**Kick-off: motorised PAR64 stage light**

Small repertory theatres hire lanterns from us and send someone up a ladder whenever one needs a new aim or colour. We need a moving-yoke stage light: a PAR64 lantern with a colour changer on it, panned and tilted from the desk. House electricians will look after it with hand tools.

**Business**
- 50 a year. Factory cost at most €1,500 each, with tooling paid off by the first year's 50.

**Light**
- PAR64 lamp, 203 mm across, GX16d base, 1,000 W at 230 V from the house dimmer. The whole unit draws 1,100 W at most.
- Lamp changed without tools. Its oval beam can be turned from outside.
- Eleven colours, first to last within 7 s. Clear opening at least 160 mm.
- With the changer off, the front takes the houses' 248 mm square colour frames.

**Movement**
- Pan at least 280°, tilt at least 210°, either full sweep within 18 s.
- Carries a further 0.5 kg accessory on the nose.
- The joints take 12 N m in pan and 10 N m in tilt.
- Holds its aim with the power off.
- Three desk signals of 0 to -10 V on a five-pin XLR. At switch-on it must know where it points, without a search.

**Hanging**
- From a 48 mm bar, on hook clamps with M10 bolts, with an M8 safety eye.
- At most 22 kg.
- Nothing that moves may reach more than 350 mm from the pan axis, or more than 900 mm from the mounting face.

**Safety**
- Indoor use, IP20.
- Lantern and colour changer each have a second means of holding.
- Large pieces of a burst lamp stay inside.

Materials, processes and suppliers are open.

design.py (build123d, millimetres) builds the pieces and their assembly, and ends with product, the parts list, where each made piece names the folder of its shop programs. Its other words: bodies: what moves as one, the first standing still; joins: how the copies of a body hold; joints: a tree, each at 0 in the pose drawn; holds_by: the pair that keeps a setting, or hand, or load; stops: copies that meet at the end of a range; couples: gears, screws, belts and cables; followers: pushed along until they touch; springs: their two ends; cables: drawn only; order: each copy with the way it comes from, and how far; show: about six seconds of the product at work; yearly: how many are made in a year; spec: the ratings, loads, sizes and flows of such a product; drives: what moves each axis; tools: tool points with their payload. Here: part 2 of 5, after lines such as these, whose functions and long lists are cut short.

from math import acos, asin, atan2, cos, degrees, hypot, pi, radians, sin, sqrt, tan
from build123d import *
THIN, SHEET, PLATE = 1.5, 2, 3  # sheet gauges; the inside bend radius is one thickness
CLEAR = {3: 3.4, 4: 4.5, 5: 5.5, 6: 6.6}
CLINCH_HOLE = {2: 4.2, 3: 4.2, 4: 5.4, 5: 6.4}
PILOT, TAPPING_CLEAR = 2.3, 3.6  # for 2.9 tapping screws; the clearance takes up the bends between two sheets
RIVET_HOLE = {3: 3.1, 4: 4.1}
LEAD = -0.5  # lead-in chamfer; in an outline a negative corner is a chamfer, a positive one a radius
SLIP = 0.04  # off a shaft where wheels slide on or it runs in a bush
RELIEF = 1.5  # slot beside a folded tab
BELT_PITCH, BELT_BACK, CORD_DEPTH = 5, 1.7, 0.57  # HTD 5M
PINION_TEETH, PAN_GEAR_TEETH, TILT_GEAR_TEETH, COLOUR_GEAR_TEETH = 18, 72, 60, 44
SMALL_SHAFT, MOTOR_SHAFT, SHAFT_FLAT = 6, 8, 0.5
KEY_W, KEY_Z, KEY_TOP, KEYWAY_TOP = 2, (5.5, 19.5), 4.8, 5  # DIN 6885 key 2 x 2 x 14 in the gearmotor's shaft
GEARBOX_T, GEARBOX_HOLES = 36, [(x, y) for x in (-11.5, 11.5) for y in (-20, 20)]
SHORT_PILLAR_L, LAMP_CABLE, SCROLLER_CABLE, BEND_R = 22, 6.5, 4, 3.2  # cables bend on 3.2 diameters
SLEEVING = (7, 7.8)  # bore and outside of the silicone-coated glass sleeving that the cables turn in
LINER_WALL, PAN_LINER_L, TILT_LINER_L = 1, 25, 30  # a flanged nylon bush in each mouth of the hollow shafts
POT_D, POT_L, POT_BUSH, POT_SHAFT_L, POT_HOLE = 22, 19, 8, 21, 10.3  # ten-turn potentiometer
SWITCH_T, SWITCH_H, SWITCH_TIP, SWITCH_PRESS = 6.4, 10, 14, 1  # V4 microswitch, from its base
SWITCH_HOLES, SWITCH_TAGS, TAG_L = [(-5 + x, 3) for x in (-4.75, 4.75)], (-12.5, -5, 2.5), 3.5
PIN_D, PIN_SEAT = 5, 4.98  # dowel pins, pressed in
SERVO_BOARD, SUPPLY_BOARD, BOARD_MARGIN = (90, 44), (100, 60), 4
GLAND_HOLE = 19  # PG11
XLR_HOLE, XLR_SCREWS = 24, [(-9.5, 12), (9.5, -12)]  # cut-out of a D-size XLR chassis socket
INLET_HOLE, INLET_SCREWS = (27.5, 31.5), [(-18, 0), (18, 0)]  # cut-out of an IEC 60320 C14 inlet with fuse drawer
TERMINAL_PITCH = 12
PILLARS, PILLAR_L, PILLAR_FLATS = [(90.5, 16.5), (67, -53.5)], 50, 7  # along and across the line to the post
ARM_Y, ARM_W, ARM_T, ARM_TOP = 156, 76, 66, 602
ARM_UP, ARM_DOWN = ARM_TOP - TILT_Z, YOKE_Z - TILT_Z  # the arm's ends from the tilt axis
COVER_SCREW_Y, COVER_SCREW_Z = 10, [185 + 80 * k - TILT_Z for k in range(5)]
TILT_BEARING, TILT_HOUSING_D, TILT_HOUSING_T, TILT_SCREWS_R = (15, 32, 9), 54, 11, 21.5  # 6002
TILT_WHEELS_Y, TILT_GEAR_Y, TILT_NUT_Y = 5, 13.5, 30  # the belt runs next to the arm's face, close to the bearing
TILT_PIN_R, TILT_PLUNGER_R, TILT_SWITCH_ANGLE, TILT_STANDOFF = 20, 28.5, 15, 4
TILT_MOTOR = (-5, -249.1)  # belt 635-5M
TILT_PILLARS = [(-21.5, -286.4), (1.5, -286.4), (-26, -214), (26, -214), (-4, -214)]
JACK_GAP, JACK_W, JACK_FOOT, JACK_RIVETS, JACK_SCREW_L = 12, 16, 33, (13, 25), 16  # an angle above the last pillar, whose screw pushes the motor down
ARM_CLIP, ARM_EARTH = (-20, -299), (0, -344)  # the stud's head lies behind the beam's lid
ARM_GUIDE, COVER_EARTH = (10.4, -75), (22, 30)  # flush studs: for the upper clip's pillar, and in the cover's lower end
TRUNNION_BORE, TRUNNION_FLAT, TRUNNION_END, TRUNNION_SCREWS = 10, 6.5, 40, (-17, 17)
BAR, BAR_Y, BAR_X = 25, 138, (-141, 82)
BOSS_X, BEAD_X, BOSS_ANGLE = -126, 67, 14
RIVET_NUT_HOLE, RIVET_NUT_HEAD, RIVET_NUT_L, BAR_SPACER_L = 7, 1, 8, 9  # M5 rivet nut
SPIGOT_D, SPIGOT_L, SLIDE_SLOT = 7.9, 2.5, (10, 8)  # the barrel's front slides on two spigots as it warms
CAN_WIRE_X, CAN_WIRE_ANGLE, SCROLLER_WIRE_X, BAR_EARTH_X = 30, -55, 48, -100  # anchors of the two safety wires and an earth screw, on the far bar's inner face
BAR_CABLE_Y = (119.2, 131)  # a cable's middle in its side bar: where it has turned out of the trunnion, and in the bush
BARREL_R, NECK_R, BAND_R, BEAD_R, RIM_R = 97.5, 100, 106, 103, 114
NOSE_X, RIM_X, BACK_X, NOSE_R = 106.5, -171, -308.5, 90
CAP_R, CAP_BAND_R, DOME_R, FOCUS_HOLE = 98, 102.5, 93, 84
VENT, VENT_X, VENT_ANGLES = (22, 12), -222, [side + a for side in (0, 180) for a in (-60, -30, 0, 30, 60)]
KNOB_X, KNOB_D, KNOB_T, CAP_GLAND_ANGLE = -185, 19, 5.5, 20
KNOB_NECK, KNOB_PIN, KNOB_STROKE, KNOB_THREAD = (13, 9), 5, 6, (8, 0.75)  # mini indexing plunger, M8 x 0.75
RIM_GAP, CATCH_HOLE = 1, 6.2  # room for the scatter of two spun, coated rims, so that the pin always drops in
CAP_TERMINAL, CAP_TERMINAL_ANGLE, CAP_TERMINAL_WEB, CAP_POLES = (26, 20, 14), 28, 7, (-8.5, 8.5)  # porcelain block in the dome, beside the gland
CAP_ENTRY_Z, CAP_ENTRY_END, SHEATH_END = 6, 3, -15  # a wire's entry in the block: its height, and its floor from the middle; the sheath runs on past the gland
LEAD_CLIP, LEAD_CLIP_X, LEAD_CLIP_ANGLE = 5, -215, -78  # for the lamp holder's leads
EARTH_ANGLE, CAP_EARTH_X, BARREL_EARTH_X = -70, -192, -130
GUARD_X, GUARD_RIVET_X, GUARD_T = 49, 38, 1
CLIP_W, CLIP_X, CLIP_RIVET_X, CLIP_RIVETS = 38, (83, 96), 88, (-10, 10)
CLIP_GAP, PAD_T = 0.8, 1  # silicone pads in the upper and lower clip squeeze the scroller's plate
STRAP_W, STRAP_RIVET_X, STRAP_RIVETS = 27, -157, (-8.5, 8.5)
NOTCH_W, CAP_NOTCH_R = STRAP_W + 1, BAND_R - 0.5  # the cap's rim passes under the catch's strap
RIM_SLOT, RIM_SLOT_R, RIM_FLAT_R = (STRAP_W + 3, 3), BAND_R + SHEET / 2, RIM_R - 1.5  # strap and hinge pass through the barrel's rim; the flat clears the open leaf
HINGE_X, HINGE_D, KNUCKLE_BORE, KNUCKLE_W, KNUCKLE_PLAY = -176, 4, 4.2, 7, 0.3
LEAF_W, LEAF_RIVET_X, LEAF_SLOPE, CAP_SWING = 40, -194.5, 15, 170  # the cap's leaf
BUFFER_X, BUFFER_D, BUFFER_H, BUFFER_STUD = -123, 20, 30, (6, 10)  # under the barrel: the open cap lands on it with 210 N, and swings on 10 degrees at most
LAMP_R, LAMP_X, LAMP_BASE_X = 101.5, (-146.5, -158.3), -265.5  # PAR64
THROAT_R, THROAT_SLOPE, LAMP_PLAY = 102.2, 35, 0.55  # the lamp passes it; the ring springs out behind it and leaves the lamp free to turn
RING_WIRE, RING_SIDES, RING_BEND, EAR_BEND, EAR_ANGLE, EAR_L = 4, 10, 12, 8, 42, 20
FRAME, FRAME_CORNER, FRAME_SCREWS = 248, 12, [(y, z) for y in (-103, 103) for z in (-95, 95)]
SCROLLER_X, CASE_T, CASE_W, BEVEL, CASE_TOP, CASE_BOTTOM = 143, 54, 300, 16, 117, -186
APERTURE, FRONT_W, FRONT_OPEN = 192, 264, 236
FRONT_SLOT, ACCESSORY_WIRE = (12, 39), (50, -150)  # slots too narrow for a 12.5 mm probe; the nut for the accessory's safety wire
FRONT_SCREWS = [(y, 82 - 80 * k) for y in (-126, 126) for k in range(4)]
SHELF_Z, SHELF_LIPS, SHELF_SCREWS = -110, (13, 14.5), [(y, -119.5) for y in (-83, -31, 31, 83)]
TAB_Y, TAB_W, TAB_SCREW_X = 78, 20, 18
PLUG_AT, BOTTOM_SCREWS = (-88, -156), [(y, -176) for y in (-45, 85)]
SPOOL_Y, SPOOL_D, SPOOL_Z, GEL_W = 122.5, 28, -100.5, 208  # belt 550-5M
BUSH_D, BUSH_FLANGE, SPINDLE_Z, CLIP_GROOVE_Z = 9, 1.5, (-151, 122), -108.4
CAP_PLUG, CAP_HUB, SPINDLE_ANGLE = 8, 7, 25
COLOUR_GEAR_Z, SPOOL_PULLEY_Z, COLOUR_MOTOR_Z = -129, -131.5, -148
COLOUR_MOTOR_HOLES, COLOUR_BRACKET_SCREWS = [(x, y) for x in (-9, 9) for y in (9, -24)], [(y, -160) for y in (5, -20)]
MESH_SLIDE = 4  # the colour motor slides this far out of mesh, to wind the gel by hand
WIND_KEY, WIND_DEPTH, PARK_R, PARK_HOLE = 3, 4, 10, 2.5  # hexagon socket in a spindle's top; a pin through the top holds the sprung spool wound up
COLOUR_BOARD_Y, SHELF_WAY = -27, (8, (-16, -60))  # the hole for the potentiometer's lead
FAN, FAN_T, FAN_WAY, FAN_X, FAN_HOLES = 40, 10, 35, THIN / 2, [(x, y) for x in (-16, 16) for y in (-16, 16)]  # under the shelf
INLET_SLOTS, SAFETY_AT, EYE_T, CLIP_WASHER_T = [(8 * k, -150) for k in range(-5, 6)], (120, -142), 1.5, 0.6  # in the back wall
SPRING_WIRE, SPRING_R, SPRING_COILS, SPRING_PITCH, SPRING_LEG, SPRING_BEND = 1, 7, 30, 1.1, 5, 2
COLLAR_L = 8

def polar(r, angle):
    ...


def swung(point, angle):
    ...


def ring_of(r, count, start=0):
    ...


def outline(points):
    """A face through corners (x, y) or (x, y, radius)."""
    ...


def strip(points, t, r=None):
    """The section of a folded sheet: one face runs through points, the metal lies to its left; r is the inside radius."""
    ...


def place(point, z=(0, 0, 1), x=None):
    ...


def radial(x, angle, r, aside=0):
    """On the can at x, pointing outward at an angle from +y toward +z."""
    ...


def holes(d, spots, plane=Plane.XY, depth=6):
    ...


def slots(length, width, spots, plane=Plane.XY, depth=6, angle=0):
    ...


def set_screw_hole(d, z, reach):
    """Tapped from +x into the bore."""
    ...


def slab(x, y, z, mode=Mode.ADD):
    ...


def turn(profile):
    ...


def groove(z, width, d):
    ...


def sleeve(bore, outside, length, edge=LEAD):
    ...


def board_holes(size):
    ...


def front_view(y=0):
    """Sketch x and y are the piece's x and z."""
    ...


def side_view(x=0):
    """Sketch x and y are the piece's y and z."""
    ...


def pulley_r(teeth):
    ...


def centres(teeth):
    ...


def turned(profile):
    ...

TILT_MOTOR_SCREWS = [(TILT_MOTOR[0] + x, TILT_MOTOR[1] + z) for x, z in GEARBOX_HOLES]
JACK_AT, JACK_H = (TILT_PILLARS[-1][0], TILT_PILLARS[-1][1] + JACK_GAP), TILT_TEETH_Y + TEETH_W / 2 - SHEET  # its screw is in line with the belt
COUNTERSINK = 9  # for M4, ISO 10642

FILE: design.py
def make_tilt_motor_plate():
    """Stands on five pillars, with the belt between it and the arm; the gearmotor's screws lie flush. Its x and y are the arm's x and z."""
    top, bottom = TILT_PILLARS[-1][1] + 6, ARM_CLIP[1] - 8
    with BuildPart() as part:
        extrude(outline([(32, top, 5), (-32, top, 5), (-32, bottom, 5), (-10, bottom, 8), (9, -292, 8), (16, -245, 20), (32, -222, 8)]), PLATE)
        holes(CLEAR[4], TILT_PILLARS)
        with Locations(*[(*at, PLATE) for at in TILT_MOTOR_SCREWS]):
            CounterSinkHole(CLEAR[4] / 2, COUNTERSINK / 2, PLATE, 90)
        holes(20, [TILT_MOTOR])
        holes(CLINCH_HOLE[4], [ARM_CLIP])
    return part.part


def make_jack_bracket():
    """Its screw sets the tilt belt to 90 N a run, a note of 79 Hz, before the motor's five screws are tightened."""
    with BuildPart() as part:
        extrude(Plane.XZ * strip([(0, JACK_H + JACK_W / 2), (0, 0), (JACK_FOOT, 0)], SHEET), JACK_W / 2, both=True)
        holes(RIVET_HOLE[4], [(x, 0) for x in JACK_RIVETS])
        holes(CLINCH_HOLE[4], [(0, JACK_H)], side_view())
    return part.part


def make_arm_cover():
    x, bend, edge = ARM_W / 2, 2 * THIN, 3
    with BuildPart() as part:
        extrude(Plane.XY.offset(ARM_DOWN + bend) * strip([(x, edge), (x, ARM_T), (-x, ARM_T), (-x, edge)], THIN), ARM_UP - ARM_DOWN - 2 * bend)
        extrude(Plane.YZ * strip([(edge, ARM_DOWN), (ARM_T, ARM_DOWN), (ARM_T, ARM_UP), (edge, ARM_UP)], THIN), x - bend, both=True)
        for side in (-1, 1):
            slab((side * x, side * (x - THIN)), (edge, ARM_T - bend), (ARM_DOWN, ARM_UP))
            holes(TAPPING_CLEAR, [(COVER_SCREW_Y, z) for z in COVER_SCREW_Z], side_view(side * x), 3)
        for z in ((ARM_DOWN, ARM_DOWN + THIN), (ARM_UP - THIN, ARM_UP)):
            slab((THIN + 0.2 - x, x - THIN - 0.2), (edge, ARM_T - bend), z)
        holes(4, [COVER_EARTH], Plane.XY.offset(ARM_DOWN))
    return part.part


# ================================================================ tilt joint
TILT_HOUSING = [(TILT_BEARING[1] / 2, 0, LEAD), (TILT_HOUSING_D / 2, 0, LEAD), (TILT_HOUSING_D / 2, TILT_HOUSING_T, LEAD), (14, TILT_HOUSING_T, LEAD),
                (14, TILT_BEARING[2]), (TILT_BEARING[1] / 2, TILT_BEARING[2])]
REACH = ARM_Y - BAR_Y  # from the side bar to the arm
TRUNNION_THREAD = (REACH + TILT_NUT_Y - 1, REACH + TRUNNION_END)  # M15 x 1
TILT_WHEEL_SEAT = (REACH, TRUNNION_THREAD[0] - REACH, TILT_BEARING[0] - SLIP)  # place, length, diameter
TRUNNION_FLAT_Z = REACH + TILT_WHEELS_Y - 2
TRUNNION = [(TRUNNION_BORE / 2, -SHEET, LEAD), (6.95, -SHEET, LEAD), (6.95, 0), (23, 0, LEAD), (23, 5, LEAD), (9.5, 5), (9.5, REACH - TILT_BEARING[2]), (7.5, REACH - TILT_BEARING[2]),
            (7.5, REACH + TRUNNION_END, -0.7), (TRUNNION_BORE / 2, REACH + TRUNNION_END, LEAD)]
TRUNNION_SPACER = sleeve(15.1, 19.5, TILT_WHEELS_Y, -0.3)


def make_tilt_housing():
    with BuildPart() as part:
        turn(TILT_HOUSING)
        holes(4, ring_of(TILT_SCREWS_R, 4, 45), depth=TILT_HOUSING_T)
        holes(PIN_SEAT, [(TILT_PIN_R, 0)], depth=TILT_HOUSING_T)
    return part.part


def make_trunnion():
    with BuildPart() as part:
        turn(TRUNNION)
        groove(*TILT_WHEEL_SEAT)
        slab((TRUNNION_FLAT, 9), (-6, 6), (TRUNNION_FLAT_Z, REACH + TRUNNION_END), Mode.SUBTRACT)
        holes(4, [(x, 0) for x in TRUNNION_SCREWS])
    return part.part


def make_trunnion_spacer():
    return turned(TRUNNION_SPACER)


# ================================================================ can
SPIN_R = 2 * THIN
THROAT_CORNER = THROAT_R + (SPIN_R + THIN) * (1 - tan(radians(45 + THROAT_SLOPE / 2)))  # where the rim and the throat's slope would meet
RING_X, RING_CORNER = LAMP_X[1] - LAMP_PLAY - RING_WIRE / 2, BAND_R - THIN - RING_WIRE / 2  # its corners lie in the band, at the foot of the throat
RING_R = (RING_CORNER - RING_BEND) * cos(pi / RING_SIDES) + RING_BEND  # its sides stand behind the lamp's flange
BARREL_INSIDE = [(RIM_X, RIM_R), (RIM_X, THROAT_CORNER), (RIM_X + (BAND_R - THIN - THROAT_CORNER) / tan(radians(THROAT_SLOPE)), BAND_R - THIN), (LAMP_X[0] - 1.1, BAND_R - THIN),
                 (LAMP_X[0] + 1.1, NECK_R - THIN), (-110.5, NECK_R - THIN), (-108, BARREL_R - THIN), (50, BARREL_R - THIN),
                 (58, BEAD_R - THIN), (76.5, BEAD_R - THIN), (78.5, BARREL_R - THIN), (NOSE_X - THIN, BARREL_R - THIN), (NOSE_X - THIN, NOSE_R)]
CAP_RIM_X = RIM_X - RIM_GAP
CAP_INSIDE = [(BACK_X + THIN, FOCUS_HOLE / 2), (BACK_X + THIN, 48), (-278, CAP_R - THIN, DOME_R), (-209, CAP_R - THIN), (-203, CAP_BAND_R - THIN), (CAP_RIM_X, CAP_BAND_R - THIN), (CAP_RIM_X, RIM_R)]
DOME_CENTRE = (-225.3, CAP_R - THIN - DOME_R)
BAR_SPACER = sleeve(CLEAR[5], 14, BAR_SPACER_L)
SLIDE_SPACER = [*BAR_SPACER[:3], (SPIGOT_D / 2, BAR_SPACER_L), (SPIGOT_D / 2, BAR_SPACER_L + SPIGOT_L, -0.2), (CLEAR[5] / 2, BAR_SPACER_L + SPIGOT_L)]
BAR_NUTS = (BOSS_X, BEAD_X), (CAN_WIRE_X, SCROLLER_WIRE_X, BAR_EARTH_X)  # rivet nuts: in both bars, and in the far one only
GUARD_ANGLES, CLIP_ANGLES = (0, 180, 270, 90), (0, 180, 270)  # 90 is on top


def on_dome(r, angle=0):
    """Where the lamp cable's gland stands, r from the middle of the dome's curve; or at an angle from it round the can."""
    out = Vector(-sin(radians(CAP_GLAND_ANGLE)), 0, -cos(radians(CAP_GLAND_ANGLE)))
    return Rot(angle, 0, 0) * place(Vector(DOME_CENTRE[0], 0, -DOME_CENTRE[1]) + out * r, out, (0, 1, 0))


BARREL_HOLES = [(CLEAR[5], radial(BOSS_X, a, NECK_R)) for a in (0, 180)]
BARREL_HOLES += [(RIVET_HOLE[4], radial(BOSS_X, a + side * BOSS_ANGLE, NECK_R)) for a in (0, 180) for side in (-1, 1)]
BARREL_HOLES += [(RIVET_HOLE[4], radial(GUARD_RIVET_X, a, BARREL_R)) for a in GUARD_ANGLES]
BARREL_HOLES += [(RIVET_HOLE[3], radial(CLIP_RIVET_X, a, BARREL_R, aside)) for a in CLIP_ANGLES for aside in CLIP_RIVETS]
BARREL_HOLES += [(RIVET_HOLE[3], radial(STRAP_RIVET_X, a, BAND_R, aside)) for a in (90, 270) for aside in STRAP_RIVETS]
BARREL_HOLES += [(CLEAR[4], radial(BARREL_EARTH_X, EARTH_ANGLE, NECK_R)), (CLINCH_HOLE[5], radial(CLIP_RIVET_X, 90, BARREL_R))]
BARREL_HOLES += [(CLEAR[BUFFER_STUD[0]], radial(BUFFER_X, 270, NECK_R)), (CLINCH_HOLE[5], radial(CAN_WIRE_X, CAN_WIRE_ANGLE, BARREL_R))]
CAP_HOLES = [(CATCH_HOLE, radial(KNOB_X, 90, CAP_BAND_R)), (GLAND_HOLE, on_dome(DOME_R + THIN)), (CLEAR[4], radial(CAP_EARTH_X, EARTH_ANGLE, CAP_BAND_R))]
CAP_HOLES += [(RIVET_HOLE[3], radial(LEAF_RIVET_X, 270, CAP_BAND_R, aside)) for aside in STRAP_RIVETS]
CAP_HOLES += [(CLINCH_HOLE[4], on_dome(DOME_R + THIN, CAP_TERMINAL_ANGLE)), (RIVET_HOLE[4], radial(LEAD_CLIP_X, LEAD_CLIP_ANGLE, CAP_R))]


def rim_notch(x, width, floor):
    """Down to the height floor, in the top of the rim or, if that is negative, in its bottom."""
    slab((x - SPIN_R, x + SPIN_R), (-width / 2, width / 2), (floor, 1.1 * floor), Mode.SUBTRACT)


def make_barrel():
    with BuildPart() as part:
        revolve(strip(BARREL_INSIDE, THIN, SPIN_R), Axis.X)
        slots(*RIM_SLOT, [(0, side * RIM_SLOT_R) for side in (-1, 1)], side_view(RIM_X), SPIN_R)
        rim_notch(RIM_X, RIM_R, -RIM_FLAT_R)
        slots(*SLIDE_SLOT, [radial(BEAD_X, a, BEAD_R) for a in (0, 180)], depth=3)
        for d, spot in BARREL_HOLES:
            holes(d, [spot], depth=3)
    return part.part


def make_can_cap():
    with BuildPart() as part:
        revolve(strip(CAP_INSIDE, THIN, SPIN_R), Axis.X)
        rim_notch(CAP_RIM_X, NOTCH_W, CAP_NOTCH_R)
        rim_notch(CAP_RIM_X, RIM_R, -CAP_NOTCH_R)  # a flat, so that the rim swings clear of the barrel's
        slots(*VENT, [radial(VENT_X, a, CAP_R) for a in VENT_ANGLES])
        for d, spot in CAP_HOLES:
            holes(d, [spot], depth=4)
    return part.part


BOSS_W, DOUBLER_R = 18, NECK_R - 2 * THIN
BOSS_END = BOSS_ANGLE + degrees(BOSS_W / 2 / NECK_R)


def curved_strip(r, t):
    """Rolled to the can, whose axis is x; r is its inside."""
    with BuildPart() as part:
        with BuildSketch(Plane.YZ):
            Circle(r + t)
            Circle(r, mode=Mode.SUBTRACT)
        extrude(amount=BOSS_W / 2, both=True)
        extrude(Plane.YZ * outline([(0, 0), polar(2 * r, -BOSS_END), polar(2 * r, BOSS_END)]), BOSS_W, both=True, mode=Mode.INTERSECT)
        fillet([e for e in part.edges().filter_by(GeomType.LINE) if abs(e.length - t) < 0.01], BOSS_W / 2 - 1)
        holes(CLEAR[5], [radial(0, 0, r)])
        holes(RIVET_HOLE[4], [radial(0, side * BOSS_ANGLE, r) for side in (-1, 1)])
    return part.part


def make_pivot_boss():
    return curved_strip(NECK_R, PLATE)


def make_boss_doubler():
    """Riveted behind the boss: the rear screw's washer bears on steel, and the soft wall is clamped over its whole face."""
    return curved_strip(DOUBLER_R, THIN)


GUARD_TAB, GUARD_MESH, GUARD_BAR = 12, 13, 1
GUARD_R = BARREL_R - THIN - 0.2


def make_guard():
    """Catches the glass of a burst lamp and keeps out a 12.5 mm probe; bright, and 85% open."""
    with BuildSketch() as mesh:
        with GridLocations(GUARD_MESH, GUARD_MESH, 15, 15):
            Rectangle(GUARD_MESH - GUARD_BAR, GUARD_MESH - GUARD_BAR)
        Circle(NOSE_R + GUARD_BAR / 2, mode=Mode.INTERSECT)
    with BuildPart() as part:
        with BuildSketch():
            Circle(GUARD_R - 2 * GUARD_T - 0.5)
            add(mesh.faces(), mode=Mode.SUBTRACT)
        extrude(amount=GUARD_T)
        for a in GUARD_ANGLES:
            extrude(Rot(0, 0, a) * (Plane.XZ * strip([(GUARD_R - 3.5, 0), (GUARD_R, 0), (GUARD_R, 18)], GUARD_T)), GUARD_TAB / 2, both=True)
            holes(RIVET_HOLE[4], [place((*polar(GUARD_R, a), GUARD_X - GUARD_RIVET_X), polar(1, a))], depth=2)
    return part.part


def fitting_holes(d, x, asides, r):
    """In a strip on the can: its x runs along the can, its y from the can's axis."""
    holes(d, [radial(x, 0, r, aside) for aside in asides], depth=3)


CLIP_OUT, CLIP_LIP = FRAME / 2 + CLIP_GAP, NOSE_X + THIN + CLIP_GAP


def frame_clip(hole, asides):
    with BuildPart() as part:
        extrude(strip([(CLIP_X[0], BARREL_R), (CLIP_X[1], BARREL_R), (CLIP_X[1], CLIP_OUT), (CLIP_LIP, CLIP_OUT), (CLIP_LIP, CLIP_OUT - 12)], THIN), CLIP_W / 2, both=True)
        fitting_holes(hole, CLIP_RIVET_X, asides, BARREL_R)
    return part.part


def make_frame_clip():
    return frame_clip(RIVET_HOLE[3], CLIP_RIVETS)


def make_top_clip():
    """Closes the way in; it comes off for the scroller."""
    return frame_clip(CLEAR[5], [0])


STRAP_END, KNUCKLE_R = STRAP_RIVET_X + 5, KNUCKLE_BORE / 2 + SHEET
HINGE_PIN = Vector(HINGE_X, BAND_R + KNUCKLE_R)
LEAF_FOOT = HINGE_PIN + Vector(polar(KNUCKLE_R, LEAF_SLOPE - 90))  # where the cap's leaf runs into its knuckle


def make_catch_strap():
    with BuildPart() as part:
        with BuildSketch(front_view(BAND_R + SHEET)):
            add(outline([(x, side * STRAP_W / 2, r) for x, side, r in ((STRAP_END, -1, 2), (STRAP_END, 1, 2), (KNOB_X - 9, 1, 9), (KNOB_X - 9, -1, 9))]))
        extrude(amount=SHEET)
        fitting_holes(RIVET_HOLE[3], STRAP_RIVET_X, STRAP_RIVETS, BAND_R)
        fitting_holes(KNOB_THREAD[0], KNOB_X, [0], BAND_R)
    return part.part


def knuckle(way, slope):
    """The corners of three quarters of a turn round the hinge's pin, from a leaf that comes along way (1 or -1) and rises at slope."""
    return [(*tuple(HINGE_PIN + Vector(swung((way * u * KNUCKLE_R, v * KNUCKLE_R), slope)))[:2], KNUCKLE_BORE / 2) for u, v in ((1, -1), (1, 1), (-1, 1), (-1, 0))]


def knuckle_gap(across, slope):
    """Room for the other leaf's knuckle, between two heights across the hinge."""
    with Locations(Pos(HINGE_PIN) * Rot(0, 0, slope)):
        with Locations((0, 0, sum(across) / 2)):
            Box(2 * (KNUCKLE_R + 0.5), 3 * KNUCKLE_R, abs(across[1] - across[0]), mode=Mode.SUBTRACT)


def make_barrel_leaf():
    with BuildPart() as part:
        extrude(strip([*knuckle(-1, 0)[::-1], (STRAP_END, BAND_R)], SHEET), STRAP_W / 2, both=True)
        knuckle_gap((KNUCKLE_W - STRAP_W / 2, STRAP_W / 2 - KNUCKLE_W), 0)
        fitting_holes(RIVET_HOLE[3], STRAP_RIVET_X, STRAP_RIVETS, BAND_R)
    return part.part


def make_cap_leaf():
    """It stays clear of the barrel's rim to 190 degrees: the buffer is the cap's stop."""
    crank = (LEAF_FOOT.X - (LEAF_FOOT.Y - CAP_BAND_R) / tan(radians(LEAF_SLOPE)), CAP_BAND_R)
    with BuildPart() as part:
        extrude(strip([(LEAF_RIVET_X - 6, CAP_BAND_R), crank, *knuckle(1, LEAF_SLOPE)], SHEET), LEAF_W / 2, both=True)
        for side in (-1, 1):
            knuckle_gap((side * (STRAP_W / 2 - KNUCKLE_W - KNUCKLE_PLAY), side * STRAP_W), LEAF_SLOPE)
        fitting_holes(RIVET_HOLE[3], LEAF_RIVET_X, STRAP_RIVETS, CAP_BAND_R)
    return part.part


def ring_ear(side):
    """One end of the lamp ring, bent back and inward, then along the can: the ends of its two bends, and its tip."""
    angle = side * 180 / RING_SIDES
    root, along, back = Vector(polar(RING_R, angle)), Vector(polar(1, angle - side * 90)), Vector(0, 0, -1)
    slant = back * cos(radians(EAR_ANGLE)) - root.normalized() * sin(radians(EAR_ANGLE))
    first = root + (along + slant) * EAR_BEND
    second = first + (slant + back) * EAR_BEND * tan(radians(EAR_ANGLE / 2))
    return root, first, second, second + back * EAR_L


def make_lamp_ring():
    """Ten-sided, and open at one corner: it presses only on the barrel. Squeezed by its two ears to change the lamp."""
    left, right = ring_ear(1), ring_ear(-1)
    corners = [Vector(at) for at in ring_of(RING_R / cos(pi / RING_SIDES), RING_SIDES)[1:]]
    with BuildPart() as part:
        with BuildLine() as wire:
            FilletPolyline(left[0], *corners, right[0], radius=RING_BEND)
            for (root, first, second, tip), corner in ((left, corners[0]), (right, corners[-1])):
                bend = TangentArc(root, first, tangent=root - corner)
                TangentArc(first, second, tangent=bend % 1)
                Line(second, tip)
        with BuildSketch(place(left[-1])):
            Circle(RING_WIRE / 2)
        sweep(path=wire.line)
    return part.part


def make_side_bar():
    """Square tube; the origin is where the tilt axis meets its outer face. The cables run inside."""
    with BuildPart() as part:
        with BuildSketch(side_view(BAR_X[0])):
            with Locations((-BAR / 2, 0)):
                Rectangle(BAR, BAR)
                Rectangle(BAR - 2 * SHEET, BAR - 2 * SHEET, mode=Mode.SUBTRACT)
        extrude(amount=BAR_X[1] - BAR_X[0])
        holes(14, [(0, 0)], Plane.XZ)
        holes(CLEAR[4], [(x, 0) for x in TRUNNION_SCREWS], Plane.XZ)
        holes(8.5, [(x, 0) for x in TRUNNION_SCREWS], front_view(-BAR))
        holes(RIVET_NUT_HOLE, [(x, 0) for x in sum(BAR_NUTS, ())], front_view(-BAR))
    return part.part


def make_bar_spacer():
    return turned(BAR_SPACER)


def make_slide_spacer():
    """The front screw clamps only this steel spacer; a wave washer holds the barrel on its shoulder."""
    return turned(SLIDE_SPACER)


# ================================================================ scroller
BACK, FRONT = -CASE_T / 2, CASE_T / 2
FRAME_GAP = SCROLLER_X + BACK - NOSE_X - THIN
FRAME_SPACER = sleeve(CLEAR[4], 8, FRAME_GAP, -0.3)
COLOUR_Y = SPOOL_Y - centres(COLOUR_GEAR_TEETH)
TOP_SCREWS = [(x, y) for x in (-TAB_SCREW_X, TAB_SCREW_X) for y in (-TAB_Y, TAB_Y)]
BUSH = [(SMALL_SHAFT / 2, -5, -0.3), (BUSH_D / 2 + 0.02, -5, LEAD), (BUSH_D / 2 + 0.02, 0), (6, 0), (6, BUSH_FLANGE), (SMALL_SHAFT / 2, BUSH_FLANGE, -0.3)]
SPINDLE_L, SPINDLE_R, SPINDLE_FLAT_L = SPINDLE_Z[1] - SPINDLE_Z[0], (SMALL_SHAFT - SLIP) / 2, 35
SPINDLE_GROOVE = (CLIP_GROOVE_Z - SPINDLE_Z[0], 0.75, 5)  # DIN 6799: place, width, diameter
SPINDLE = [(0, 0), (SPINDLE_R, 0, LEAD), (SPINDLE_R, SPINDLE_L, LEAD), (0, SPINDLE_L)]
WIND_PILOT = (WIND_KEY + 0.1, WIND_DEPTH + 2)  # diameter and depth
SPOOL_BORE, SPOOL_SEAT, CAP_SCREW_Z = SPOOL_D - 2 * THIN, 25.4, -4.3
SPOOL_TUBE = [(SPOOL_SEAT / 2, 0, -0.3), (SPOOL_D / 2, 0), (SPOOL_D / 2, GEL_W), (SPOOL_SEAT / 2, GEL_W, -0.3), (SPOOL_SEAT / 2, GEL_W - CAP_PLUG - 1), (SPOOL_BORE / 2, GEL_W - CAP_PLUG - 1),
              (SPOOL_BORE / 2, CAP_PLUG + 1), (SPOOL_SEAT / 2, CAP_PLUG + 1)]
SPOOL_CAP = [(SMALL_SHAFT / 2, -CAP_HUB, -0.3), (7, -CAP_HUB, LEAD), (7, -THIN), (18, -THIN), (18, 0), (SPOOL_SEAT / 2 + 0.035, 0), (SPOOL_SEAT / 2 + 0.035, CAP_PLUG, LEAD), (SMALL_SHAFT / 2, CAP_PLUG, -0.3)]
SPRING_COLLAR = sleeve(SMALL_SHAFT, 20, COLLAR_L)
LEG_HOLE, LEG_R = 1.2, hypot(SPRING_R, SPRING_BEND)
LEG_ANGLE, COIL_L = degrees(atan2(SPRING_BEND, SPRING_R)), SPRING_COILS * SPRING_PITCH

def case_plan(inset=0.0):
    """The case's outline from above, from the front's right edge round the back."""
    x, y, bevel = FRONT - inset, CASE_W / 2 - inset, BEVEL - 0.6 * inset
    half = [(x, y - bevel), (x - bevel, y), (bevel - x, y), (-x, y - bevel)]
    return half + [(u, -v) for u, v in half[::-1]]


def case_tabs(wall, hole):
    """Two tabs under the top, folded in from the wall whose outer face is at x = wall."""
    inward, bend = -1 if wall > 0 else 1, 2 * THIN
    path = [(wall, CASE_TOP - 2 * bend), (wall, CASE_TOP), (-inward * (TAB_SCREW_X - 5), CASE_TOP)]
    for y in (-TAB_Y, TAB_Y):
        slab((wall, wall + inward * THIN), (y - TAB_W / 2 - RELIEF, y + TAB_W / 2 + RELIEF), (CASE_TOP - bend - 1, CASE_TOP), Mode.SUBTRACT)
        extrude(front_view(y) * strip(path[::-inward], THIN), TAB_W / 2, both=True)
        holes(hole, [(-inward * TAB_SCREW_X, y)], Plane.XY.offset(CASE_TOP), 2)


def make_scroller_tray():
    with BuildPart() as part:
        extrude(Plane.XY.offset(CASE_BOTTOM) * strip([(FRONT, FRONT_OPEN / 2), *case_plan(), (FRONT, -FRONT_OPEN / 2)], THIN), CASE_TOP - CASE_BOTTOM)
        case_tabs(BACK, PILOT)
        back = side_view(BACK)
        holes(APERTURE, [(0, 0)], back, 2)
        holes(CLINCH_HOLE[4], FRAME_SCREWS, back, 2)
        holes(TAPPING_CLEAR, SHELF_SCREWS + BOTTOM_SCREWS, back, 2)
        slots(CLEAR[3] + MESH_SLIDE, CLEAR[3], [(COLOUR_Y + y - MESH_SLIDE / 2, z) for y, z in COLOUR_BRACKET_SCREWS], back, 2)  # their ends set the mesh
        holes(XLR_HOLE, [PLUG_AT], back, 2)
        holes(CLINCH_HOLE[5], [SAFETY_AT], back, 2)
        slots(30, 3, INLET_SLOTS, back, 2, 90)
        holes(PILOT, [(PLUG_AT[0] - u, PLUG_AT[1] + v) for u, v in XLR_SCREWS], back, 2)
        holes(CLINCH_HOLE[3], FRONT_SCREWS, side_view(FRONT), 2)
    return part.part


def make_scroller_front():
    """Comes off for a new gel string: all its screws go into clinch nuts."""
    with BuildPart() as part:
        slab((FRONT, FRONT + THIN), (-FRONT_W / 2, FRONT_W / 2), (CASE_BOTTOM, CASE_TOP))
        case_tabs(FRONT + THIN, CLINCH_HOLE[3])
        with BuildSketch(side_view(FRONT)):
            with GridLocations(FRONT_SLOT[0] + THIN, FRONT_SLOT[1] + THIN, 15, 5):
                Rectangle(*FRONT_SLOT)
            Circle(APERTURE / 2, mode=Mode.INTERSECT)
        extrude(amount=2, both=True, mode=Mode.SUBTRACT)
        holes(CLINCH_HOLE[4], FRAME_SCREWS, side_view(FRONT), 2)  # for the accessory's plate
        holes(CLINCH_HOLE[5], [ACCESSORY_WIRE], side_view(FRONT), 2)
        holes(TAPPING_CLEAR, FRONT_SCREWS + SHELF_SCREWS, side_view(FRONT), 2)
    return part.part


def make_scroller_top():
    with BuildPart() as part:
        extrude(outline([(x, y, 3) for x, y in case_plan()]), SHEET)
        holes(TAPPING_CLEAR, TOP_SCREWS)
        holes(BUSH_D, [(0, -SPOOL_Y), (0, SPOOL_Y)])
        holes(PARK_HOLE, [(-PARK_R, -SPOOL_Y)])
        slots(30, 3, [(0, 8 * k) for k in range(-7, 8)])  # vents
    return part.part


def make_scroller_bottom():
    wall, lip = BACK + THIN, 95
    with BuildPart() as part:
        extrude(outline([(x, y, 2) for x, y in case_plan(THIN + 0.3)]), SHEET)
        slab((BACK, wall + 2 * SHEET + 1), (-lip - SHEET, lip + SHEET), (0, SHEET), Mode.SUBTRACT)
        extrude(Plane.XZ * strip([(wall, 13), (wall, 0), (0, 0)], SHEET), lip, both=True)
        holes(PILOT, [(y, z - CASE_BOTTOM) for y, z in BOTTOM_SCREWS], side_view(wall), 3)
        holes(CLINCH_HOLE[3], COLOUR_STANDOFFS)
        slots(16, 3, [(0, COLOUR_BOARD_Y + 8 * k) for k in range(-4, 5)])
    return part.part


COLOUR_STANDOFFS = [(2 + v, COLOUR_BOARD_Y + u) for u, v in board_holes(SERVO_BOARD)]


def make_drive_shelf():
    """Its top face is z = 0."""
    wall, bend, end = BACK + THIN, 2 * SHEET, SPOOL_Y + 12
    with BuildPart() as part:
        extrude(Plane.XZ * strip([(FRONT, -SHELF_LIPS[1]), (FRONT, 0), (wall, 0), (wall, -SHELF_LIPS[0])], SHEET), 100, both=True)
        extrude(Plane.XY.offset(-SHEET) * outline([(wall + bend + 1, -end, -8), (FRONT - bend - 1, -end, -8), (FRONT - bend - 1, end, -8), (wall + bend + 1, end, -8)]), SHEET)
        holes(BUSH_D, [(0, -SPOOL_Y), (0, SPOOL_Y)])
        holes(POT_HOLE, [(0, -COLOUR_Y)])
        holes(SHELF_WAY[0], [SHELF_WAY[1]])
        holes(FAN_WAY, [(FAN_X, 0)])
        holes(CLINCH_HOLE[3], [(FAN_X + x, y) for x, y in FAN_HOLES])
        for x, d in ((wall, PILOT), (FRONT, CLINCH_HOLE[3])):
            holes(d, [(y, z - SHELF_Z) for y, z in SHELF_SCREWS], side_view(x), 3)
    return part.part


def make_colour_motor_bracket():
    """Its origin is on the gearmotor's face, at the shaft."""
    wall = BACK + THIN
    with BuildPart() as part:
        extrude(front_view(14) * strip([(16, SHEET), (wall, SHEET), (wall, -18)], SHEET), 44)
        holes(10, [(0, 0)])
        holes(CLEAR[3], COLOUR_MOTOR_HOLES)
        holes(CLINCH_HOLE[3], [(y, z - COLOUR_MOTOR_Z) for y, z in COLOUR_BRACKET_SCREWS], side_view(wall), 3)
    return part.part


def make_mounting_plate():
    """A colour frame's size, so that it slides into the can's clips."""
    with BuildPart() as part:
        extrude(outline([(x * FRAME / 2, y * FRAME / 2, -FRAME_CORNER) for x, y in ((1, 1), (-1, 1), (-1, -1), (1, -1))]), THIN)
        holes(APERTURE - 8, [(0, 0)])
        holes(CLEAR[4], FRAME_SCREWS)
    return part.part


def make_frame_spacer():
    return turned(FRAME_SPACER)


def make_bush():
    return turned(BUSH)


def make_spindle():
    with BuildPart() as part:
        turn(SPINDLE)
        groove(*SPINDLE_GROOVE)
        slab((SMALL_SHAFT / 2 - SHAFT_FLAT, 4), (-3, 3), (0, SPINDLE_FLAT_L), Mode.SUBTRACT)
        holes(WIND_PILOT[0], [(0, 0, SPINDLE_L)], depth=WIND_PILOT[1])
        with BuildSketch(Plane.XY.offset(SPINDLE_L)):
            RegularPolygon(WIND_KEY / 2 + 0.02, 6, major_radius=False)
        extrude(amount=-WIND_DEPTH, mode=Mode.SUBTRACT)
    return part.part


def make_spool_tube():
    return turned(SPOOL_TUBE)


def make_spool_cap():
    with BuildPart() as part:
        turn(SPOOL_CAP)
        set_screw_hole(3, CAP_SCREW_Z, 7)
        holes(LEG_HOLE, [(-LEG_R, 0, CAP_PLUG)], depth=SPRING_LEG + 1)
        holes(PARK_HOLE, [(0, PARK_R)], depth=CAP_PLUG)
    return part.part


def make_spring_collar():
    with BuildPart() as part:
        turn(SPRING_COLLAR)
        set_screw_hole(3, COLLAR_L / 2, 10)
        holes(LEG_HOLE, [(-LEG_R, 0)], depth=COLLAR_L)
    return part.part


def make_tension_spring():
    """A left-hand torsion spring, so that the gel's pull closes its coils; from z = 0, with a leg along the axis at each end."""
    with BuildPart() as part:
        turn([(SPRING_R + u * SPRING_WIRE / 2, z, SPRING_WIRE / 2 - 0.05) for u, z in ((-1, -SPRING_WIRE / 2), (1, -SPRING_WIRE / 2), (1, COIL_L + SPRING_WIRE / 2), (-1, COIL_L + SPRING_WIRE / 2))])
        for z, way in ((0, -1), (COIL_L, 1)):
            with BuildLine(Plane.YZ.offset(SPRING_R)) as leg:
                FilletPolyline((0, z), (-way * SPRING_BEND, z), (-way * SPRING_BEND, z + way * (SPRING_BEND + SPRING_LEG)), radius=SPRING_BEND - 0.001)
            with BuildSketch(place((SPRING_R, 0, z), (0, 1, 0))):
                Circle(SPRING_WIRE / 2 - 0.02)
            sweep(path=leg.line)
    return part.part


# ================================================================ bought parts, to their catalogue sizes
HEADS = {"button": {3: (5.7, 1.65, 2), 4: (7.6, 2.2, 2.5), 5: (9.5, 2.75, 3), 6: (10.5, 3.3, 4)}, "cap": {2: (3.8, 2, 1.5), 6: (10, 6, 5)}}


def make_screw(d, length, kind="button"):
    across, high, key = HEADS[kind][d]
    crown = [(across / 2, 0.15 * high), (0.45 * across, 0.45 * high), (0.36 * across, 0.78 * high), (0.23 * across, high)] if kind == "button" else [(across / 2, high, -0.1 * high)]
    with BuildPart() as part:
        turn([(0, -length), (d / 2, -length, -0.12 * d), (d / 2, 0), (across / 2, 0), *crown, (0, high)])
        with BuildSketch(Plane.XY.offset(high)):
            RegularPolygon(key / 2, 6, major_radius=False)
        extrude(amount=-0.6 * high, mode=Mode.SUBTRACT)
    return part.part


def make_countersunk_screw(length):
    """M4; the top of its head is z = 0."""
    with BuildPart() as part:
        turn([(0, -length), (2, -length, -0.4), (2, -2.48), (4.48, 0), (0, 0)])
        with BuildSketch():
            RegularPolygon(1.25, 6, major_radius=False)
        extrude(amount=-1.76, mode=Mode.SUBTRACT)
    return part.part


def make_tapping_screw(length):
    with BuildPart() as part:
        turn([(0, -length), (0.3, -length), (1.45, 2.3 - length), (1.45, 0), (2.75, 0), (2.75, 1.3), (1.8, 2.4), (0, 2.4)])
        with Locations((0, 0, 2.4)):
            Box(2.8, 0.6, 2.4, mode=Mode.SUBTRACT)
            Box(0.6, 2.8, 2.4, mode=Mode.SUBTRACT)
    return part.part


def make_set_screw(d, length):
    with BuildPart() as part:
        turn([(0, -length), (d / 2, -length, -0.12 * d), (d / 2, 0), (0, 0)])
        with BuildSketch():
            RegularPolygon(d / 4, 6, major_radius=False)
        extrude(amount=-0.39 * length, mode=Mode.SUBTRACT)
    return part.part


def make_nut(d, flats, high):
    with BuildPart() as part:
        with BuildSketch():
            RegularPolygon(flats / 2, 6, major_radius=False)
            Circle(d / 2, mode=Mode.SUBTRACT)
        extrude(amount=high)
    return part.part


def make_nylon_nut(d, flats, metal, high):
    with BuildPart() as part:
        add(make_nut(d, flats, metal))
        turn([(d / 2, metal), (0.47 * flats, metal), (0.4 * flats, high), (d / 2, high)])
    return part.part


def clip_centre(d):
    """Where a P-clip holds a cable, from its screw: across, and above its seat."""
    return d / 2 + 6.5, d / 2 + 1


def make_p_clip(d, hole=CLEAR[4]):
    across, high = clip_centre(d)
    with BuildPart() as part:
        with BuildSketch(Plane.XZ):
            add(outline([(-5, 0), (across, 0), (across, 2), (-5, 2)]))
            with Locations((across, high)):
                Circle(high)
                Circle(d / 2, mode=Mode.SUBTRACT)
        extrude(amount=5, both=True)
        holes(hole, [(0, 0)])
    return part.part


def make_washer(bore, outside, thick):
    return turned(sleeve(bore, outside, thick, 0))


def make_lock_nut(d, outside, high):
    with BuildPart() as part:
        turn(sleeve(d, outside, high, -0.3))
        with PolarLocations(outside / 2, 4):
            Box(4, 4, 2 * high, mode=Mode.SUBTRACT)
    return part.part


def make_rivet(d, grip):
    r, high = 0.875 * d, 0.6 * d
    dome = [(r, 0), (0.85 * r, 0.45 * high), (0.5 * r, 0.83 * high), (0, high)]
    return turned([(u, -grip - v) for u, v in dome[::-1]] + [(d / 2, -grip), (d / 2, 0)] + dome)


def make_clinch_nut(d):
    across, high = {3: (6.3, 1.5), 4: (7.9, 2), 5: (8.7, 2)}[d]
    return turned([(d / 2, -0.9), (CLINCH_HOLE[d] / 2, -0.9), (CLINCH_HOLE[d] / 2, 0), (across / 2, 0), (across / 2, high), (d / 2, high)])


def make_rivet_nut():
    """M5, flat head on z = 0."""
    # the bulge that setting raises behind the wall is left out
    return turned([(2.5, -RIVET_NUT_L), (RIVET_NUT_HOLE / 2, -RIVET_NUT_L, LEAD), (RIVET_NUT_HOLE / 2, 0), (5, 0), (5, RIVET_NUT_HEAD), (2.5, RIVET_NUT_HEAD)])


def make_liner(hole, flange, length):
    """A flanged nylon bush with a rounded mouth, 0.1 tight in its hole; the flange stands on z = 0."""
    bore, outside = hole / 2 - LINER_WALL, hole / 2 + 0.05
    return turned([(bore, -length, 0.3), (outside, -length, LEAD), (outside, 0), (flange / 2, 0), (flange / 2, LINER_WALL), (bore, LINER_WALL, LINER_WALL)])


def make_catch_sleeve():
    """The plunger's body, with its spring inside; its thread is flush with the strap."""
    neck, high, bore = KNOB_NECK[0] / 2, KNOB_NECK[1], KNOB_PIN / 2 + 0.03
    return turned([(bore, -SHEET), (KNOB_THREAD[0] / 2, -SHEET), (KNOB_THREAD[0] / 2, 0), (neck, 0, LEAD), (neck, high, LEAD), (bore, high),
                   (bore, KNOB_STROKE + 2), (4, KNOB_STROKE + 2), (4, 1), (bore, 1)])


def make_catch_knob():
    """Captive: it is pulled out to open the cap, and springs back into the cap's hole."""
    pin, high = KNOB_PIN / 2 - 0.02, KNOB_NECK[1]
    return turned([(0, -SHEET - KNOB_STROKE), (pin, -SHEET - KNOB_STROKE, LEAD), (pin, 1), (3.9, 1), (3.9, 2), (pin, 2), (pin, high),
                   (KNOB_D / 2, high, -1), (KNOB_D / 2, high + KNOB_T, -1), (0, high + KNOB_T)])


def make_cap_buffer():
    return turned([(0, SHEET), (BUFFER_D / 2, SHEET), (BUFFER_D / 2, BUFFER_H), (0, BUFFER_H)])


def make_buffer_stud():
    """The buffer's steel foot, bonded to it."""
    d, length = BUFFER_STUD
    return turned([(0, -length), (d / 2, -length, LEAD), (d / 2, 0), (BUFFER_D / 2, 0), (BUFFER_D / 2, SHEET), (0, SHEET)])


def make_cap_terminal():
    """Two poles that run along y, with the fixing screw sunk between them; their metal lies deep in the porcelain, out of a finger's reach."""
    with BuildPart() as part:
        Box(*CAP_TERMINAL, align=(Align.CENTER, Align.CENTER, Align.MIN))
        holes(CLEAR[4], [(0, 0)], depth=CAP_TERMINAL_WEB)
        holes(8.5, [(0, 0, CAP_TERMINAL[2])], depth=CAP_TERMINAL[2] - CAP_TERMINAL_WEB)
        holes(4, [(x, y, CAP_TERMINAL[2]) for x in CAP_POLES for y in (-5, 5)], depth=3)
        for side in (-1, 1):
            holes(3.5, [(x, CAP_ENTRY_Z) for x in CAP_POLES], front_view(side * CAP_TERMINAL[1] / 2), CAP_TERMINAL[1] / 2 - CAP_ENTRY_END)
    return part.part


def make_clip_pad():
    with BuildPart() as part:
        extrude(strip([(CLIP_LIP, CLIP_OUT - 4), (CLIP_LIP, CLIP_OUT), (CLIP_LIP - 6, CLIP_OUT)], PAD_T, THIN - PAD_T), CLIP_W / 2 - 4, both=True)
    return part.part


def make_wire_eye():
    """Swaged on the safety wire, which leaves along +x."""
    with BuildPart() as part:
        turn(sleeve(5.3, 12, EYE_T, 0))
        slab((5, 10), (-2, 2), (0, EYE_T))
        with Locations(place((16, 0, 2.3), (1, 0, 0))):
            Cylinder(2.25, 14)
    return part.part


def make_fan():
    """It blows toward +z."""
    with BuildPart() as part:
        with BuildSketch():
            RectangleRounded(FAN, FAN, 3)
            Circle(FAN / 2 - 1, mode=Mode.SUBTRACT)
            Circle(10)
        extrude(amount=-FAN_T)
        for angle in (0, 90):
            with Locations(Pos(0, 0, -0.75) * Rot(0, 0, angle)):
                Box(FAN - 1, 2, 1.5)
        with PolarLocations(13.5, 7):
            with Locations(Pos(0, 0, -5.5) * Rot(35, 0, 0)):
                Box(9, 9, 0.8)
        holes(CLEAR[3], FAN_HOLES, depth=FAN_T)
    return part.part


def make_stud(d, length):
    return turned([(0, 0), (d / 2, 0), (d / 2, length, -0.12 * d), (0, length)])


def make_dowel(d, length):
    return turned([(0, 0), (d / 2, 0, LEAD), (d / 2, length, LEAD), (0, length)])


def make_e_clip():
    with BuildPart() as part:
        turn(sleeve(5, 11, 0.7, 0))
        extrude(outline([(0, -2.05), (1.5, -2.05), (6, -2.4), (6, 2.4), (1.5, 2.05), (0, 2.05)]), 0.7, mode=Mode.SUBTRACT)
    return part.part


def make_belt(first, second, apart, width):
    """A toothed belt round two pulleys on the x axis."""
    # its teeth, which fill the pulleys' grooves, are left out
    lean = degrees(asin((pulley_r(first) - pulley_r(second)) / apart))

    def loop(extra):
        a, b = ([Vector(x, 0) + Vector(polar(pulley_r(teeth) + extra, angle)) for angle in (90 - lean, far, lean - 90)] for x, teeth, far in ((0, first, 180), (apart, second, 0)))
        return Wire([Edge.make_three_point_arc(*a), Edge.make_line(a[2], b[2]), Edge.make_three_point_arc(*b), Edge.make_line(b[0], a[0])])

    with BuildPart() as part:
        extrude(Face(loop(BELT_BACK), [loop(0)]), width, dir=(0, 0, 1))
    return part.part


def make_gearmotor():
    """Worm and spur gearbox with its motor; the output leaves the face z = 0."""
    with BuildPart() as part:
        extrude(Plane.XY.offset(-GEARBOX_T) * outline([(-40, -27, 4), (20, -27, 8), (20, 27, 8), (-40, 27, 1)]), GEARBOX_T)
        revolve(place((-22, 27, -GEARBOX_T / 2), (0, 1, 0)) * (Plane.XZ * outline([(0, 0), (17, 0), (17, 72, 2), (6, 72), (6, 76, 1), (0, 76)])), Axis((-22, 0, -GEARBOX_T / 2), (0, 1, 0)))
        revolve(Plane.XZ * outline([(0, 0), (4.03, 0), (4.03, -4), (12.5, -4), (12.5, -14.1), (4.03, -14.1), (4.03, -30), (0, -30)]), Axis.Z, mode=Mode.SUBTRACT)
        holes(4, GEARBOX_HOLES, depth=10)
    return part.part


def output_shaft(d, length, inside, wheel, keyed=False):
    """The turning part of a gearmotor or potentiometer: a shaft with a flat or a key, and its wheel inside the case."""
    r = d / 2 - 0.01
    with BuildPart() as part:
        turn([(0, -inside), (r, -inside), (r, -14.05), (wheel, -14.05), (wheel, -4.05), (r, -4.05), (r, length, LEAD), (0, length)])
        if keyed:
            slab((0, KEY_TOP), (0.01 - KEY_W / 2, KEY_W / 2 - 0.01), KEY_Z)
        else:
            slab((d / 2 - SHAFT_FLAT, d), (-d, d), (length - 12, length), Mode.SUBTRACT)
    return part.part


def make_colour_motor():
    with BuildPart() as part:
        extrude(Plane.XY.offset(-28) * outline([(-16, -33, 2), (16, -33, 2), (16, 13, 4), (-16, 13, 4)]), 28)
        with Locations(place((2, -33 - 17, -14), (0, 1, 0))):
            Cylinder(13.5, 34)
        revolve(Plane.XZ * outline([(0, 0), (3.03, 0), (3.03, -4), (7.5, -4), (7.5, -14.1), (3.03, -14.1), (3.03, -24), (0, -24)]), Axis.Z, mode=Mode.SUBTRACT)
        holes(3, COLOUR_MOTOR_HOLES, depth=8)
    return part.part


def make_potentiometer():
    with BuildPart() as part:
        turn([(0, -POT_L), (POT_D / 2, -POT_L, 1), (POT_D / 2, 0), (5, 0), (5, POT_BUSH), (3.03, POT_BUSH), (3.03, -4), (7.5, -4), (7.5, -14.1), (3.03, -14.1), (3.03, -17), (0, -17)])
        for z in (-5, -10, -15):
            slab((POT_D / 2 - 1, POT_D / 2 + 3), (-1.2, 1.2), (z - 0.3, z + 0.3))
    return part.part


def make_limit_switch():
    """Its base is y = 0: the plunger points along +y from the origin, and the solder tags the other way."""
    with BuildPart() as part:
        slab((-15, 5), (0, SWITCH_H), (-SWITCH_T / 2, SWITCH_T / 2))
        for x in SWITCH_TAGS:
            slab((x - 0.25, x + 0.25), (-TAG_L, 0), (-1, 1))
        holes(2.35, SWITCH_HOLES)
        revolve(outline([(0, 4.7), (2.2, 4.7), (2.2, 9), (1.55, 9), (1.55, SWITCH_H), (0, SWITCH_H)]), Axis.Y, mode=Mode.SUBTRACT)
    return part.part


def make_plunger():
    with BuildPart() as part:
        revolve(outline([(0, 8), (2.15, 8), (2.15, 9), (1.5, 9), (1.5, SWITCH_TIP, 0.8), (0, SWITCH_TIP)]), Axis.Y)
    return part.part


def make_pillar(length):
    with BuildPart() as part:
        with BuildSketch():
            RegularPolygon(PILLAR_FLATS / 2, 6, major_radius=False)
        extrude(amount=length)
        holes(4, [(0, 0, 0), (0, 0, length)], depth=10)
    return part.part


def make_transformer():
    """Toroidal, with a potted centre."""
    return turned([(3.3, 0), (46, 0, 10), (46, 42, 10), (20, 42, 3), (16, 34), (3.3, 34)])


def make_terminal_block():
    with BuildPart() as part:
        slab((-2.5 * TERMINAL_PITCH, 2.5 * TERMINAL_PITCH), (-11, 11), (0, 5))
        slab((-1.5 * TERMINAL_PITCH, 1.5 * TERMINAL_PITCH), (-11, 11), (0, 17))
        holes(CLEAR[3], [(side * 2 * TERMINAL_PITCH, 0) for side in (-1, 1)])
        holes(4, [(k * TERMINAL_PITCH, y, 17) for k in (-1, 0, 1) for y in (-5, 5)], depth=3)
    return part.part


def make_gland():
    """PG11, low dome."""
    with BuildPart() as part:
        turn([(3.6, -8), (9.3, -8), (9.3, 0), (9.5, 0), (9.5, 10, 3), (3.6, 10, 2)])
        add(make_nut(12, 22, 3.5))
    return part.part


def make_grommet(hole, bore, wall):
    r, lip = hole / 2, 1.5
    return turned([(bore / 2, -lip, 0.5), (r + lip, -lip, 1), (r + lip, 0), (r, 0), (r, wall), (r + lip, wall), (r + lip, wall + lip, 1), (bore / 2, wall + lip, 0.5)])


def make_bar_plug():
    """Closes the end of a side bar that no cable leaves by."""
    with BuildPart() as part:
        with BuildSketch():
            RectangleRounded(BAR, BAR, 2)
        extrude(amount=2)
        with BuildSketch():
            RectangleRounded(BAR - 2 * SHEET + 0.4, BAR - 2 * SHEET + 0.4, 2)
        extrude(amount=-9)
    return part.part


def make_bar_bush():
    """Holds a cable's sleeve where it leaves the side bar, toward the outer wall (+x)."""
    with BuildPart() as part:
        add(make_bar_plug())
        holes(SLEEVING[1] - 0.1, [(BAR_CABLE_Y[1] - BAR_Y + BAR / 2, 0)], depth=9)
    return part.part


def make_power_lamp():
    return turned([(0, -16), (4, -16), (4, 0), (5, 0), (5, 3, 1), (2.5, 3), (2.5, 6, 2.4), (0, 6)])


def make_fuse_holder():
    return turned([(0, -34), (5, -34), (5, -12), (6, -12), (6, 0), (7.5, 0), (7.5, 3), (6, 3), (6, 9, 1), (0, 9)])


def make_rocker_switch():
    with BuildPart() as part:
        slab((-9.5, 9.5), (-6.35, 6.35), (-11, 0))
        slab((-10.5, 10.5), (-7.5, 7.5), (0, 2))
        extrude(Plane.XZ * outline([(-8.3, 2), (8.3, 2), (8.3, 5), (-8.3, 3)]), 5, both=True)
        extrude(Plane.XZ * outline([(-10, -THIN), (10, -THIN), (9.5, -7), (-9.5, -7)]), 2, both=True)
        for x in (-3.5, 3.5):
            slab((x - 0.4, x + 0.4), (-2.4, 2.4), (-17, -11))
    return part.part


def make_lamp_inlet():
    """The fuse's drawer lies under the plug."""
    with BuildPart() as part:
        extrude(outline([(-22, -5, 4), (-15, -17, 2), (15, -17, 2), (22, -5, 4), (22, 5, 4), (15, 17, 2), (-15, 17, 2), (-22, 5, 4)]), 3)
        extrude(outline([(x * 13.5, y * 15.5, 2) for x, y in ((1, 1), (-1, 1), (-1, -1), (1, -1))]), -16)
        extrude(Plane.XY.offset(3) * outline([(-12, -2), (12, -2), (12, 14, -5), (-12, 14, -5)]), -16, mode=Mode.SUBTRACT)
        slab((-12, 12), (-14, -4), (2, 3), Mode.SUBTRACT)
        for x, y in ((-7, 4), (0, 8), (7, 4)):
            slab((x - 1, x + 1), (y - 2, y + 2), (-23, 0))
        holes(3.2, INLET_SCREWS)
    return part.part


def make_xlr_socket():
    with BuildPart() as part:
        extrude(outline([(x * 13, y * 15.5, 3.5) for x, y in ((1, 1), (-1, 1), (-1, -1), (1, -1))]), 2)
        turn([(0, -20), (11.8, -20, 1), (11.8, 0), (0, 0)])
        revolve(Plane.XZ * outline([(0, 2), (8, 2), (8, -3), (8.5, -3), (8.5, -6), (8, -6), (8, -15), (0, -15)]), Axis.Z, mode=Mode.SUBTRACT)
        holes(3.2, XLR_SCREWS)
    return part.part


def make_xlr_plug():
    """Its shell has four grip rings."""
    with BuildPart() as part:
        turn([(0, -14.5), (7.9, -14.5, LEAD), (7.9, -5.5), (8.4, -3.1), (7.9, -3.1), (7.9, 2), (9.5, 2), (9.5, 33, 1), (0, 33)])
        for k in range(4):
            groove(22.5 + 2.5 * k, 0.8, 18.2)
    return part.part


def make_plug_boot():
    """A fluted nut, and a ribbed cone that spreads the cable's bend."""
    bore = SCROLLER_CABLE / 2 + 0.1
    ribs = [point for k in range(6) for point in ((7.5 - 0.7 * k, 49 + 2.4 * k), (7.5 - 0.7 * k, 50.4 + 2.4 * k), (6.2 - 0.7 * k, 50.4 + 2.4 * k), (6.2 - 0.7 * k, 51.4 + 2.4 * k))]
    with BuildPart() as part:
        turn([(bore, 33), (8.5, 33), (8.5, 49, 0.8), *ribs[:-1], (2.7, 66), (bore, 66)])
        with Locations((0, 0, 42.5)), PolarLocations(8.9, 12):
            Cylinder(1.1, 13, mode=Mode.SUBTRACT)
    return part.part


def make_lamp():
    """Sealed beam, with a GX16d base; its axis is x."""
    front, back = LAMP_X
    with BuildPart() as part:
        revolve(outline([(front + 14, 0), (front + 14, 40, 300), (front + 1.5, 94), (front + 0.3, 100.4), (front, LAMP_R), (back, LAMP_R), (back, 95), (LAMP_BASE_X + 42, 62, 110),
                         (LAMP_BASE_X + 20, 20), (LAMP_BASE_X, 20, 2), (LAMP_BASE_X, 0)]), Axis.X)
        for y in (-8, 8):
            slab((LAMP_BASE_X - 12, LAMP_BASE_X), (y - 0.5, y + 0.5), (-4, 4))
    return part.part
